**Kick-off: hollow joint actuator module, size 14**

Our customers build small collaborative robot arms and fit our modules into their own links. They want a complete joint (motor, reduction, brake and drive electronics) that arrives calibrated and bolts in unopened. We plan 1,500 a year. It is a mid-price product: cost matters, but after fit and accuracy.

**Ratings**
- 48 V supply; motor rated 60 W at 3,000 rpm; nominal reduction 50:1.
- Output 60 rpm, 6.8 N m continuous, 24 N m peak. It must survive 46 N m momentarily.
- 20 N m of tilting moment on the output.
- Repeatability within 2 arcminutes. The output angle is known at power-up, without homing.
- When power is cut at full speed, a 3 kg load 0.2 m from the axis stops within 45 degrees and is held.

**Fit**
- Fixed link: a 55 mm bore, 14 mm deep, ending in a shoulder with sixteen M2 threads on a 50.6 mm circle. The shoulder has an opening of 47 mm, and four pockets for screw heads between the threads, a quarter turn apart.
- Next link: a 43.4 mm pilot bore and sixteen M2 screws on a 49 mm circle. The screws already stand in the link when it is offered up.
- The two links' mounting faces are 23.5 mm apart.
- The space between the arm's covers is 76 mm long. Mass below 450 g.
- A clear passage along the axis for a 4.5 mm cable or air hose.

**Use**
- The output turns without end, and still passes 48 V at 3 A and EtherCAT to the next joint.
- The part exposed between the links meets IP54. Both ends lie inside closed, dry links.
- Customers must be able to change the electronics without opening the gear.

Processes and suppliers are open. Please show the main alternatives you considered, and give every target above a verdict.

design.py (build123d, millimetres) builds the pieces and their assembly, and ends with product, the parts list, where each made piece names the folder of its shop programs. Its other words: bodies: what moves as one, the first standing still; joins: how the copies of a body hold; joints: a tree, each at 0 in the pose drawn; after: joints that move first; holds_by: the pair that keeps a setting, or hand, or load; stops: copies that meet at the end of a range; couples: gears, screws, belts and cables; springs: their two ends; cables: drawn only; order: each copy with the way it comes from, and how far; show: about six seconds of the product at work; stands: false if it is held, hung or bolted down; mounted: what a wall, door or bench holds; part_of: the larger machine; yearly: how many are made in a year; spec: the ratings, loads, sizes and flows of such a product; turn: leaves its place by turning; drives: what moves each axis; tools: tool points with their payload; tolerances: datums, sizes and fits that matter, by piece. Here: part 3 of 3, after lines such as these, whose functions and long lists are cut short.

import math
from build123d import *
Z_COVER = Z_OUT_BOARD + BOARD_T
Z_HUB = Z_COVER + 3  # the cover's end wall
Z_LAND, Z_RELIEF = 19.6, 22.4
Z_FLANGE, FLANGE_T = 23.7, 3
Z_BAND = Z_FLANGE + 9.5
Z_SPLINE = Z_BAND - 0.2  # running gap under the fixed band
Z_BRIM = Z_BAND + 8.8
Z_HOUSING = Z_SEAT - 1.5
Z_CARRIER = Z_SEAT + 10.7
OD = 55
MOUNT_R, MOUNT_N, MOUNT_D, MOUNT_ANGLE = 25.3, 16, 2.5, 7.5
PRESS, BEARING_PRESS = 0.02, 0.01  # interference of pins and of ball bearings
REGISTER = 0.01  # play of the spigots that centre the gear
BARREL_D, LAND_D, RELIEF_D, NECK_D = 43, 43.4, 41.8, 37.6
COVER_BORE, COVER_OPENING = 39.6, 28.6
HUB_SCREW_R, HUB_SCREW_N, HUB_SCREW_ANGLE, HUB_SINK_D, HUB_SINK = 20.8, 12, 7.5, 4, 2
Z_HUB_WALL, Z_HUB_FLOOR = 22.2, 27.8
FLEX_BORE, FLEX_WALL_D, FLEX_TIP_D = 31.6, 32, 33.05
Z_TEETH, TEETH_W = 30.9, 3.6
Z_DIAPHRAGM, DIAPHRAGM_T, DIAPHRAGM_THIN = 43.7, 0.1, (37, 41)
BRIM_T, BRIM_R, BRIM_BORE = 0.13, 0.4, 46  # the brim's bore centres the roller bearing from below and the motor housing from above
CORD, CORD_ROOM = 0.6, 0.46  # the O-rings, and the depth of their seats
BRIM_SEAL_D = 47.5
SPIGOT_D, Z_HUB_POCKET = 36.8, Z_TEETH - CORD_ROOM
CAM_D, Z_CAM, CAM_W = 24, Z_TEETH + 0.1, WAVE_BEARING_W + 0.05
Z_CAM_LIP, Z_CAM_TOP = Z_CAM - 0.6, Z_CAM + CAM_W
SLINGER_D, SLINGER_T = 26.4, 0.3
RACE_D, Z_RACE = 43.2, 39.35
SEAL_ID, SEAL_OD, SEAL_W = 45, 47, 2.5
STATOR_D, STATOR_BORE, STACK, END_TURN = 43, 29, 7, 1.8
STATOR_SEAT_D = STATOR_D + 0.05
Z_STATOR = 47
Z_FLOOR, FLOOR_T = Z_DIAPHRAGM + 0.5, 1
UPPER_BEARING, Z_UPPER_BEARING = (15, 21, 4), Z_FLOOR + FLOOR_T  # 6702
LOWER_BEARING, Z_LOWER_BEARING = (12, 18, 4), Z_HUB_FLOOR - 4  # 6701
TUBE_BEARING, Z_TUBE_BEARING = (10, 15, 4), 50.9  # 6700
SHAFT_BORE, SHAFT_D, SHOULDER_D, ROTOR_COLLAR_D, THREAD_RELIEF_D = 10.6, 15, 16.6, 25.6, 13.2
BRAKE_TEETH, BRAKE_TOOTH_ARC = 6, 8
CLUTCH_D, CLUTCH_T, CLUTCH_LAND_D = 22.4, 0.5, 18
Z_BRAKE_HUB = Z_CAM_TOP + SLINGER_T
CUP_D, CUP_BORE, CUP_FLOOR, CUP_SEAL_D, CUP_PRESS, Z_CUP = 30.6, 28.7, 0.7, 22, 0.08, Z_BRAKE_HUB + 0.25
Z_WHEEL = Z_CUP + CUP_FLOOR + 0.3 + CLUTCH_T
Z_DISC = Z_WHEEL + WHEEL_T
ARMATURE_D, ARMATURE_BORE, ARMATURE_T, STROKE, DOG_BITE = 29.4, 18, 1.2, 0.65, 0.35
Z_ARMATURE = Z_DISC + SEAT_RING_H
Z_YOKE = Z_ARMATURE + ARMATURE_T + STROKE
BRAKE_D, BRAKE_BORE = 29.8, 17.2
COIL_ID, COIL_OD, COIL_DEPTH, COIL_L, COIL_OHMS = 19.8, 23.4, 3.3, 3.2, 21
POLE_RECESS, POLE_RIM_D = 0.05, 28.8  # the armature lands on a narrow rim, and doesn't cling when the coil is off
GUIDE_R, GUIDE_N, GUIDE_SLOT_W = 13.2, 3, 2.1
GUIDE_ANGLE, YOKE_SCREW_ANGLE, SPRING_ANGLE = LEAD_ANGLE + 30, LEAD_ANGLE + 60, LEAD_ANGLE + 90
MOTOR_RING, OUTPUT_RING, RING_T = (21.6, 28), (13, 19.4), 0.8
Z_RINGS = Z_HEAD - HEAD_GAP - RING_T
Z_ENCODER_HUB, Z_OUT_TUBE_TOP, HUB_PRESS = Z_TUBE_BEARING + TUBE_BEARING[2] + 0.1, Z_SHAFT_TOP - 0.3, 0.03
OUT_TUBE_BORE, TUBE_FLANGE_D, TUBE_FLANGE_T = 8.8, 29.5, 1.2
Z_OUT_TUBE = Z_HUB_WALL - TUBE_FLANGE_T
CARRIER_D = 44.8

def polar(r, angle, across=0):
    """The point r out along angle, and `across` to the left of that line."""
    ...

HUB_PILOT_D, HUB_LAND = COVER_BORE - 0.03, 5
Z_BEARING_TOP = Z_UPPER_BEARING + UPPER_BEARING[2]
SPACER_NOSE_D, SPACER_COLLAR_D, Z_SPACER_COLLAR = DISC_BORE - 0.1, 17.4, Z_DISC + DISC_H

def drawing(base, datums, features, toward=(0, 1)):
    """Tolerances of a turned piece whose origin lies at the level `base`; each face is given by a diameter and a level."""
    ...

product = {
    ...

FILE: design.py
    "tolerances": {
        "Motor housing": drawing(Z_HOUSING, [(2 * MOUNT_R, Z_HOUSING), (BRIM_BORE - REGISTER, Z_FLOOR + 0.8)], [
            (BRIM_BORE - REGISTER, Z_FLOOR + 0.8, {"size": "h6"}), (OD, Z_HOUSING + 0.7, {"size": "h7"}),
            (UPPER_BEARING[1], Z_UPPER_BEARING + 2, {"size": "H6", "position": 0.02, "ra": 0.8}), (STATOR_SEAT_D, Z_STATOR + STACK / 2, {"size": "H7", "position": 0.03})]),
        "Flexspline": drawing(Z_BRIM, [(2 * MOUNT_R, Z_BRIM), (BRIM_BORE, Z_BRIM + CORD_ROOM + 0.3)], [
            (BRIM_BORE, Z_BRIM + CORD_ROOM + 0.3, {"size": "H6"}), (BRIM_BORE, Z_HOUSING - CORD_ROOM - 0.3, {"size": "H6", "position": 0.02}), (OD, Z_BRIM + 2, {"size": "h7"}),
            (FLEX_BORE - PRESS, Z_CAM + CAM_W / 2, {"size": "JS6", "position": 0.02, "ra": 0.4}), (FLEX_WALL_D, Z_RACE, {"size": "js7", "position": 0.02, "ra": 0.4}),
            (sum(DIAPHRAGM_THIN) / 2, Z_DIAPHRAGM + DIAPHRAGM_T, {"place": 0.01, "ra": 0.4}), (sum(DIAPHRAGM_THIN) / 2, Z_DIAPHRAGM, {"place": 0.01, "ra": 0.4}),
            *[(BRIM_SEAL_D - CORD, level, {"place": 0.02}) for level in (Z_BRIM + CORD_ROOM, Z_HOUSING - CORD_ROOM)]]),
        "Roller bearing outer ring": drawing(Z_BAND, [(2 * MOUNT_R, Z_BRIM), (BRIM_BORE - REGISTER, Z_BRIM + 0.5)], [
            (BRIM_BORE - REGISTER, Z_BRIM + 0.5, {"size": "h6", "ra": 0.8}), (OD, Z_BAND + 2, {"size": "h7", "ra": 0.8}), (SEAL_OD, Z_BAND + SEAL_W / 2, {"size": "H8"})]),
        "Circular spline": drawing(Z_SPLINE, [(2 * HUB_SCREW_R + 2.5, Z_SPLINE), (SPIGOT_D - REGISTER, Z_TEETH + 1)], [
            (SPIGOT_D - REGISTER, Z_TEETH + 1, {"size": "h6"}), (SEAL_ID, Z_BAND + SEAL_W / 2, {"size": "h8", "position": 0.03, "ra": 0.4})]),
        "Output hub": drawing(Z_HUB, [(2 * HUB_SCREW_R + 3, Z_SPLINE), (SPIGOT_D, Z_TEETH + 1)], [
            (SPIGOT_D, Z_TEETH + 1, {"size": "H6"}), (LOWER_BEARING[1], Z_LOWER_BEARING + 2, {"size": "H6", "position": 0.02, "ra": 0.8}),
            (HUB_PILOT_D, Z_HUB + HUB_LAND / 2, {"size": "h6", "position": 0.02}), (SPIGOT_D - CORD, Z_HUB_POCKET, {"place": 0.02})]),
        "Output cover": drawing(Z_COVER, [(LAND_D + 1, Z_FLANGE), (COVER_BORE, Z_LAND)], [
            (COVER_BORE, Z_LAND, {"size": "H7"}), (LAND_D, (Z_LAND + Z_RELIEF) / 2, {"size": "h7", "position": 0.03, "ra": 0.8})]),
        "Output tube": drawing(Z_OUT_TUBE, [(TUBE_FLANGE_D - 1, Z_HUB_WALL), (LOWER_BEARING[1] - REGISTER, Z_HUB_WALL + 0.2)], [
            (LOWER_BEARING[1] - REGISTER, Z_HUB_WALL + 0.2, {"size": "h6"}), (TUBE_BEARING[0], Z_TUBE_BEARING + 2, {"size": "h6", "position": 0.03, "ra": 0.8})]),
        "Rotor shaft": drawing(Z_LOWER_BEARING, [((SHAFT_D + SHOULDER_D) / 2, Z_BEARING_TOP), (SHAFT_D, Z_BEARING_TOP - 2)], [
            (SHAFT_D, Z_BEARING_TOP - 2, {"size": "js6", "ra": 0.8}), (SHAFT_D - REGISTER, Z_CAM + CAM_W / 2, {"size": "js6", "position": 0.02}),
            (LOWER_BEARING[0] + BEARING_PRESS, Z_LOWER_BEARING + 2, {"size": [-0.009, 0.002], "position": 0.02, "ra": 0.8}),  # 12 k6
            (TUBE_BEARING[1] - BEARING_PRESS, Z_TUBE_BEARING + 2, {"size": "JS6", "ra": 0.8})]),
        "Board carrier": drawing(Z_CARRIER, [(CARRIER_D - 0.8, Z_CARRIER), (STATOR_D, Z_CARRIER - 1)], [(STATOR_D, Z_CARRIER - 1, {"size": "h7"})]),
        "Wave generator cam": drawing(Z_CAM, [(CAM_D - 3, Z_CAM_TOP), (SHAFT_D, Z_CAM + CAM_W / 2)], [(SHAFT_D, Z_CAM + CAM_W / 2, {"size": "H6", "ra": 0.8})]),
        "Brake yoke": drawing(Z_YOKE, [(COIL_OD, Z_FLOOR), (BRAKE_D, Z_YOKE + 2)], [
            (BRAKE_D, Z_YOKE + 2, {"size": "h6"}), (POLE_RIM_D + 0.3, Z_YOKE, {"place": 0.015}), (COIL_ID - 1, Z_YOKE + POLE_RECESS, {"place": 0.015})]),
        "Brake armature": drawing(Z_ARMATURE, [(COIL_OD, Z_ARMATURE + ARMATURE_T), (ARMATURE_D, Z_ARMATURE + ARMATURE_T / 2)], [
            (2 * GUIDE_R, Z_DISC - DOG_BITE, {"place": 0.02})], toward=polar(1, GUIDE_ANGLE + 180 / BRAKE_TEETH)),
        "Brake cup": drawing(Z_CUP, [(CUP_D - 0.2, Z_FLOOR), (BRAKE_D - CUP_PRESS, Z_YOKE + 2)], [
            (BRAKE_D - CUP_PRESS, Z_YOKE + 2, {"size": "H7"}), (SLINGER_D, Z_CUP, {"place": 0.02})]),
        "Brake hub": drawing(Z_BRAKE_HUB, [(CLUTCH_D - 1, Z_WHEEL), (SHAFT_D + 0.02, Z_BRAKE_HUB + 1)], [(CLUTCH_LAND_D - 1.5, Z_BRAKE_HUB, {"place": 0.02})]),
        "Shaft spacer": drawing(Z_WHEEL, [(SHOULDER_D - 0.2, Z_UPPER_BEARING), (SHAFT_D + 0.03, Z_YOKE)], [
            (SPACER_COLLAR_D - 0.5, Z_SPACER_COLLAR, {"place": 0.02}), (SPACER_NOSE_D - 0.4, Z_WHEEL, {"place": 0.02})]),
        "Output encoder hub": drawing(Z_ENCODER_HUB, [(sum(OUTPUT_RING) / 2, Z_RINGS), (TUBE_BEARING[0] - HUB_PRESS, Z_ENCODER_HUB + 0.7)], [
            (TUBE_BEARING[0] - HUB_PRESS, Z_ENCODER_HUB + 0.7, {"size": "H6"})]),
        "together": [["Roller bearing outer ring", "Filling plug"], ["Output hub", "Output cover"], ["Output hub", "Circular spline"]],
    },
    "spec": {"size": [55, 55, 68.9], "grams": 380, "volts": 48, "watts": 60, "rpm": 3000,
             "mates": [["Motor housing-1", "PCD 50.6"], ["Output cover-1", "PCD 49"]],
             "loads": [{"joint": "output", "newton_metres": 46}]},  # the momentary limit
}
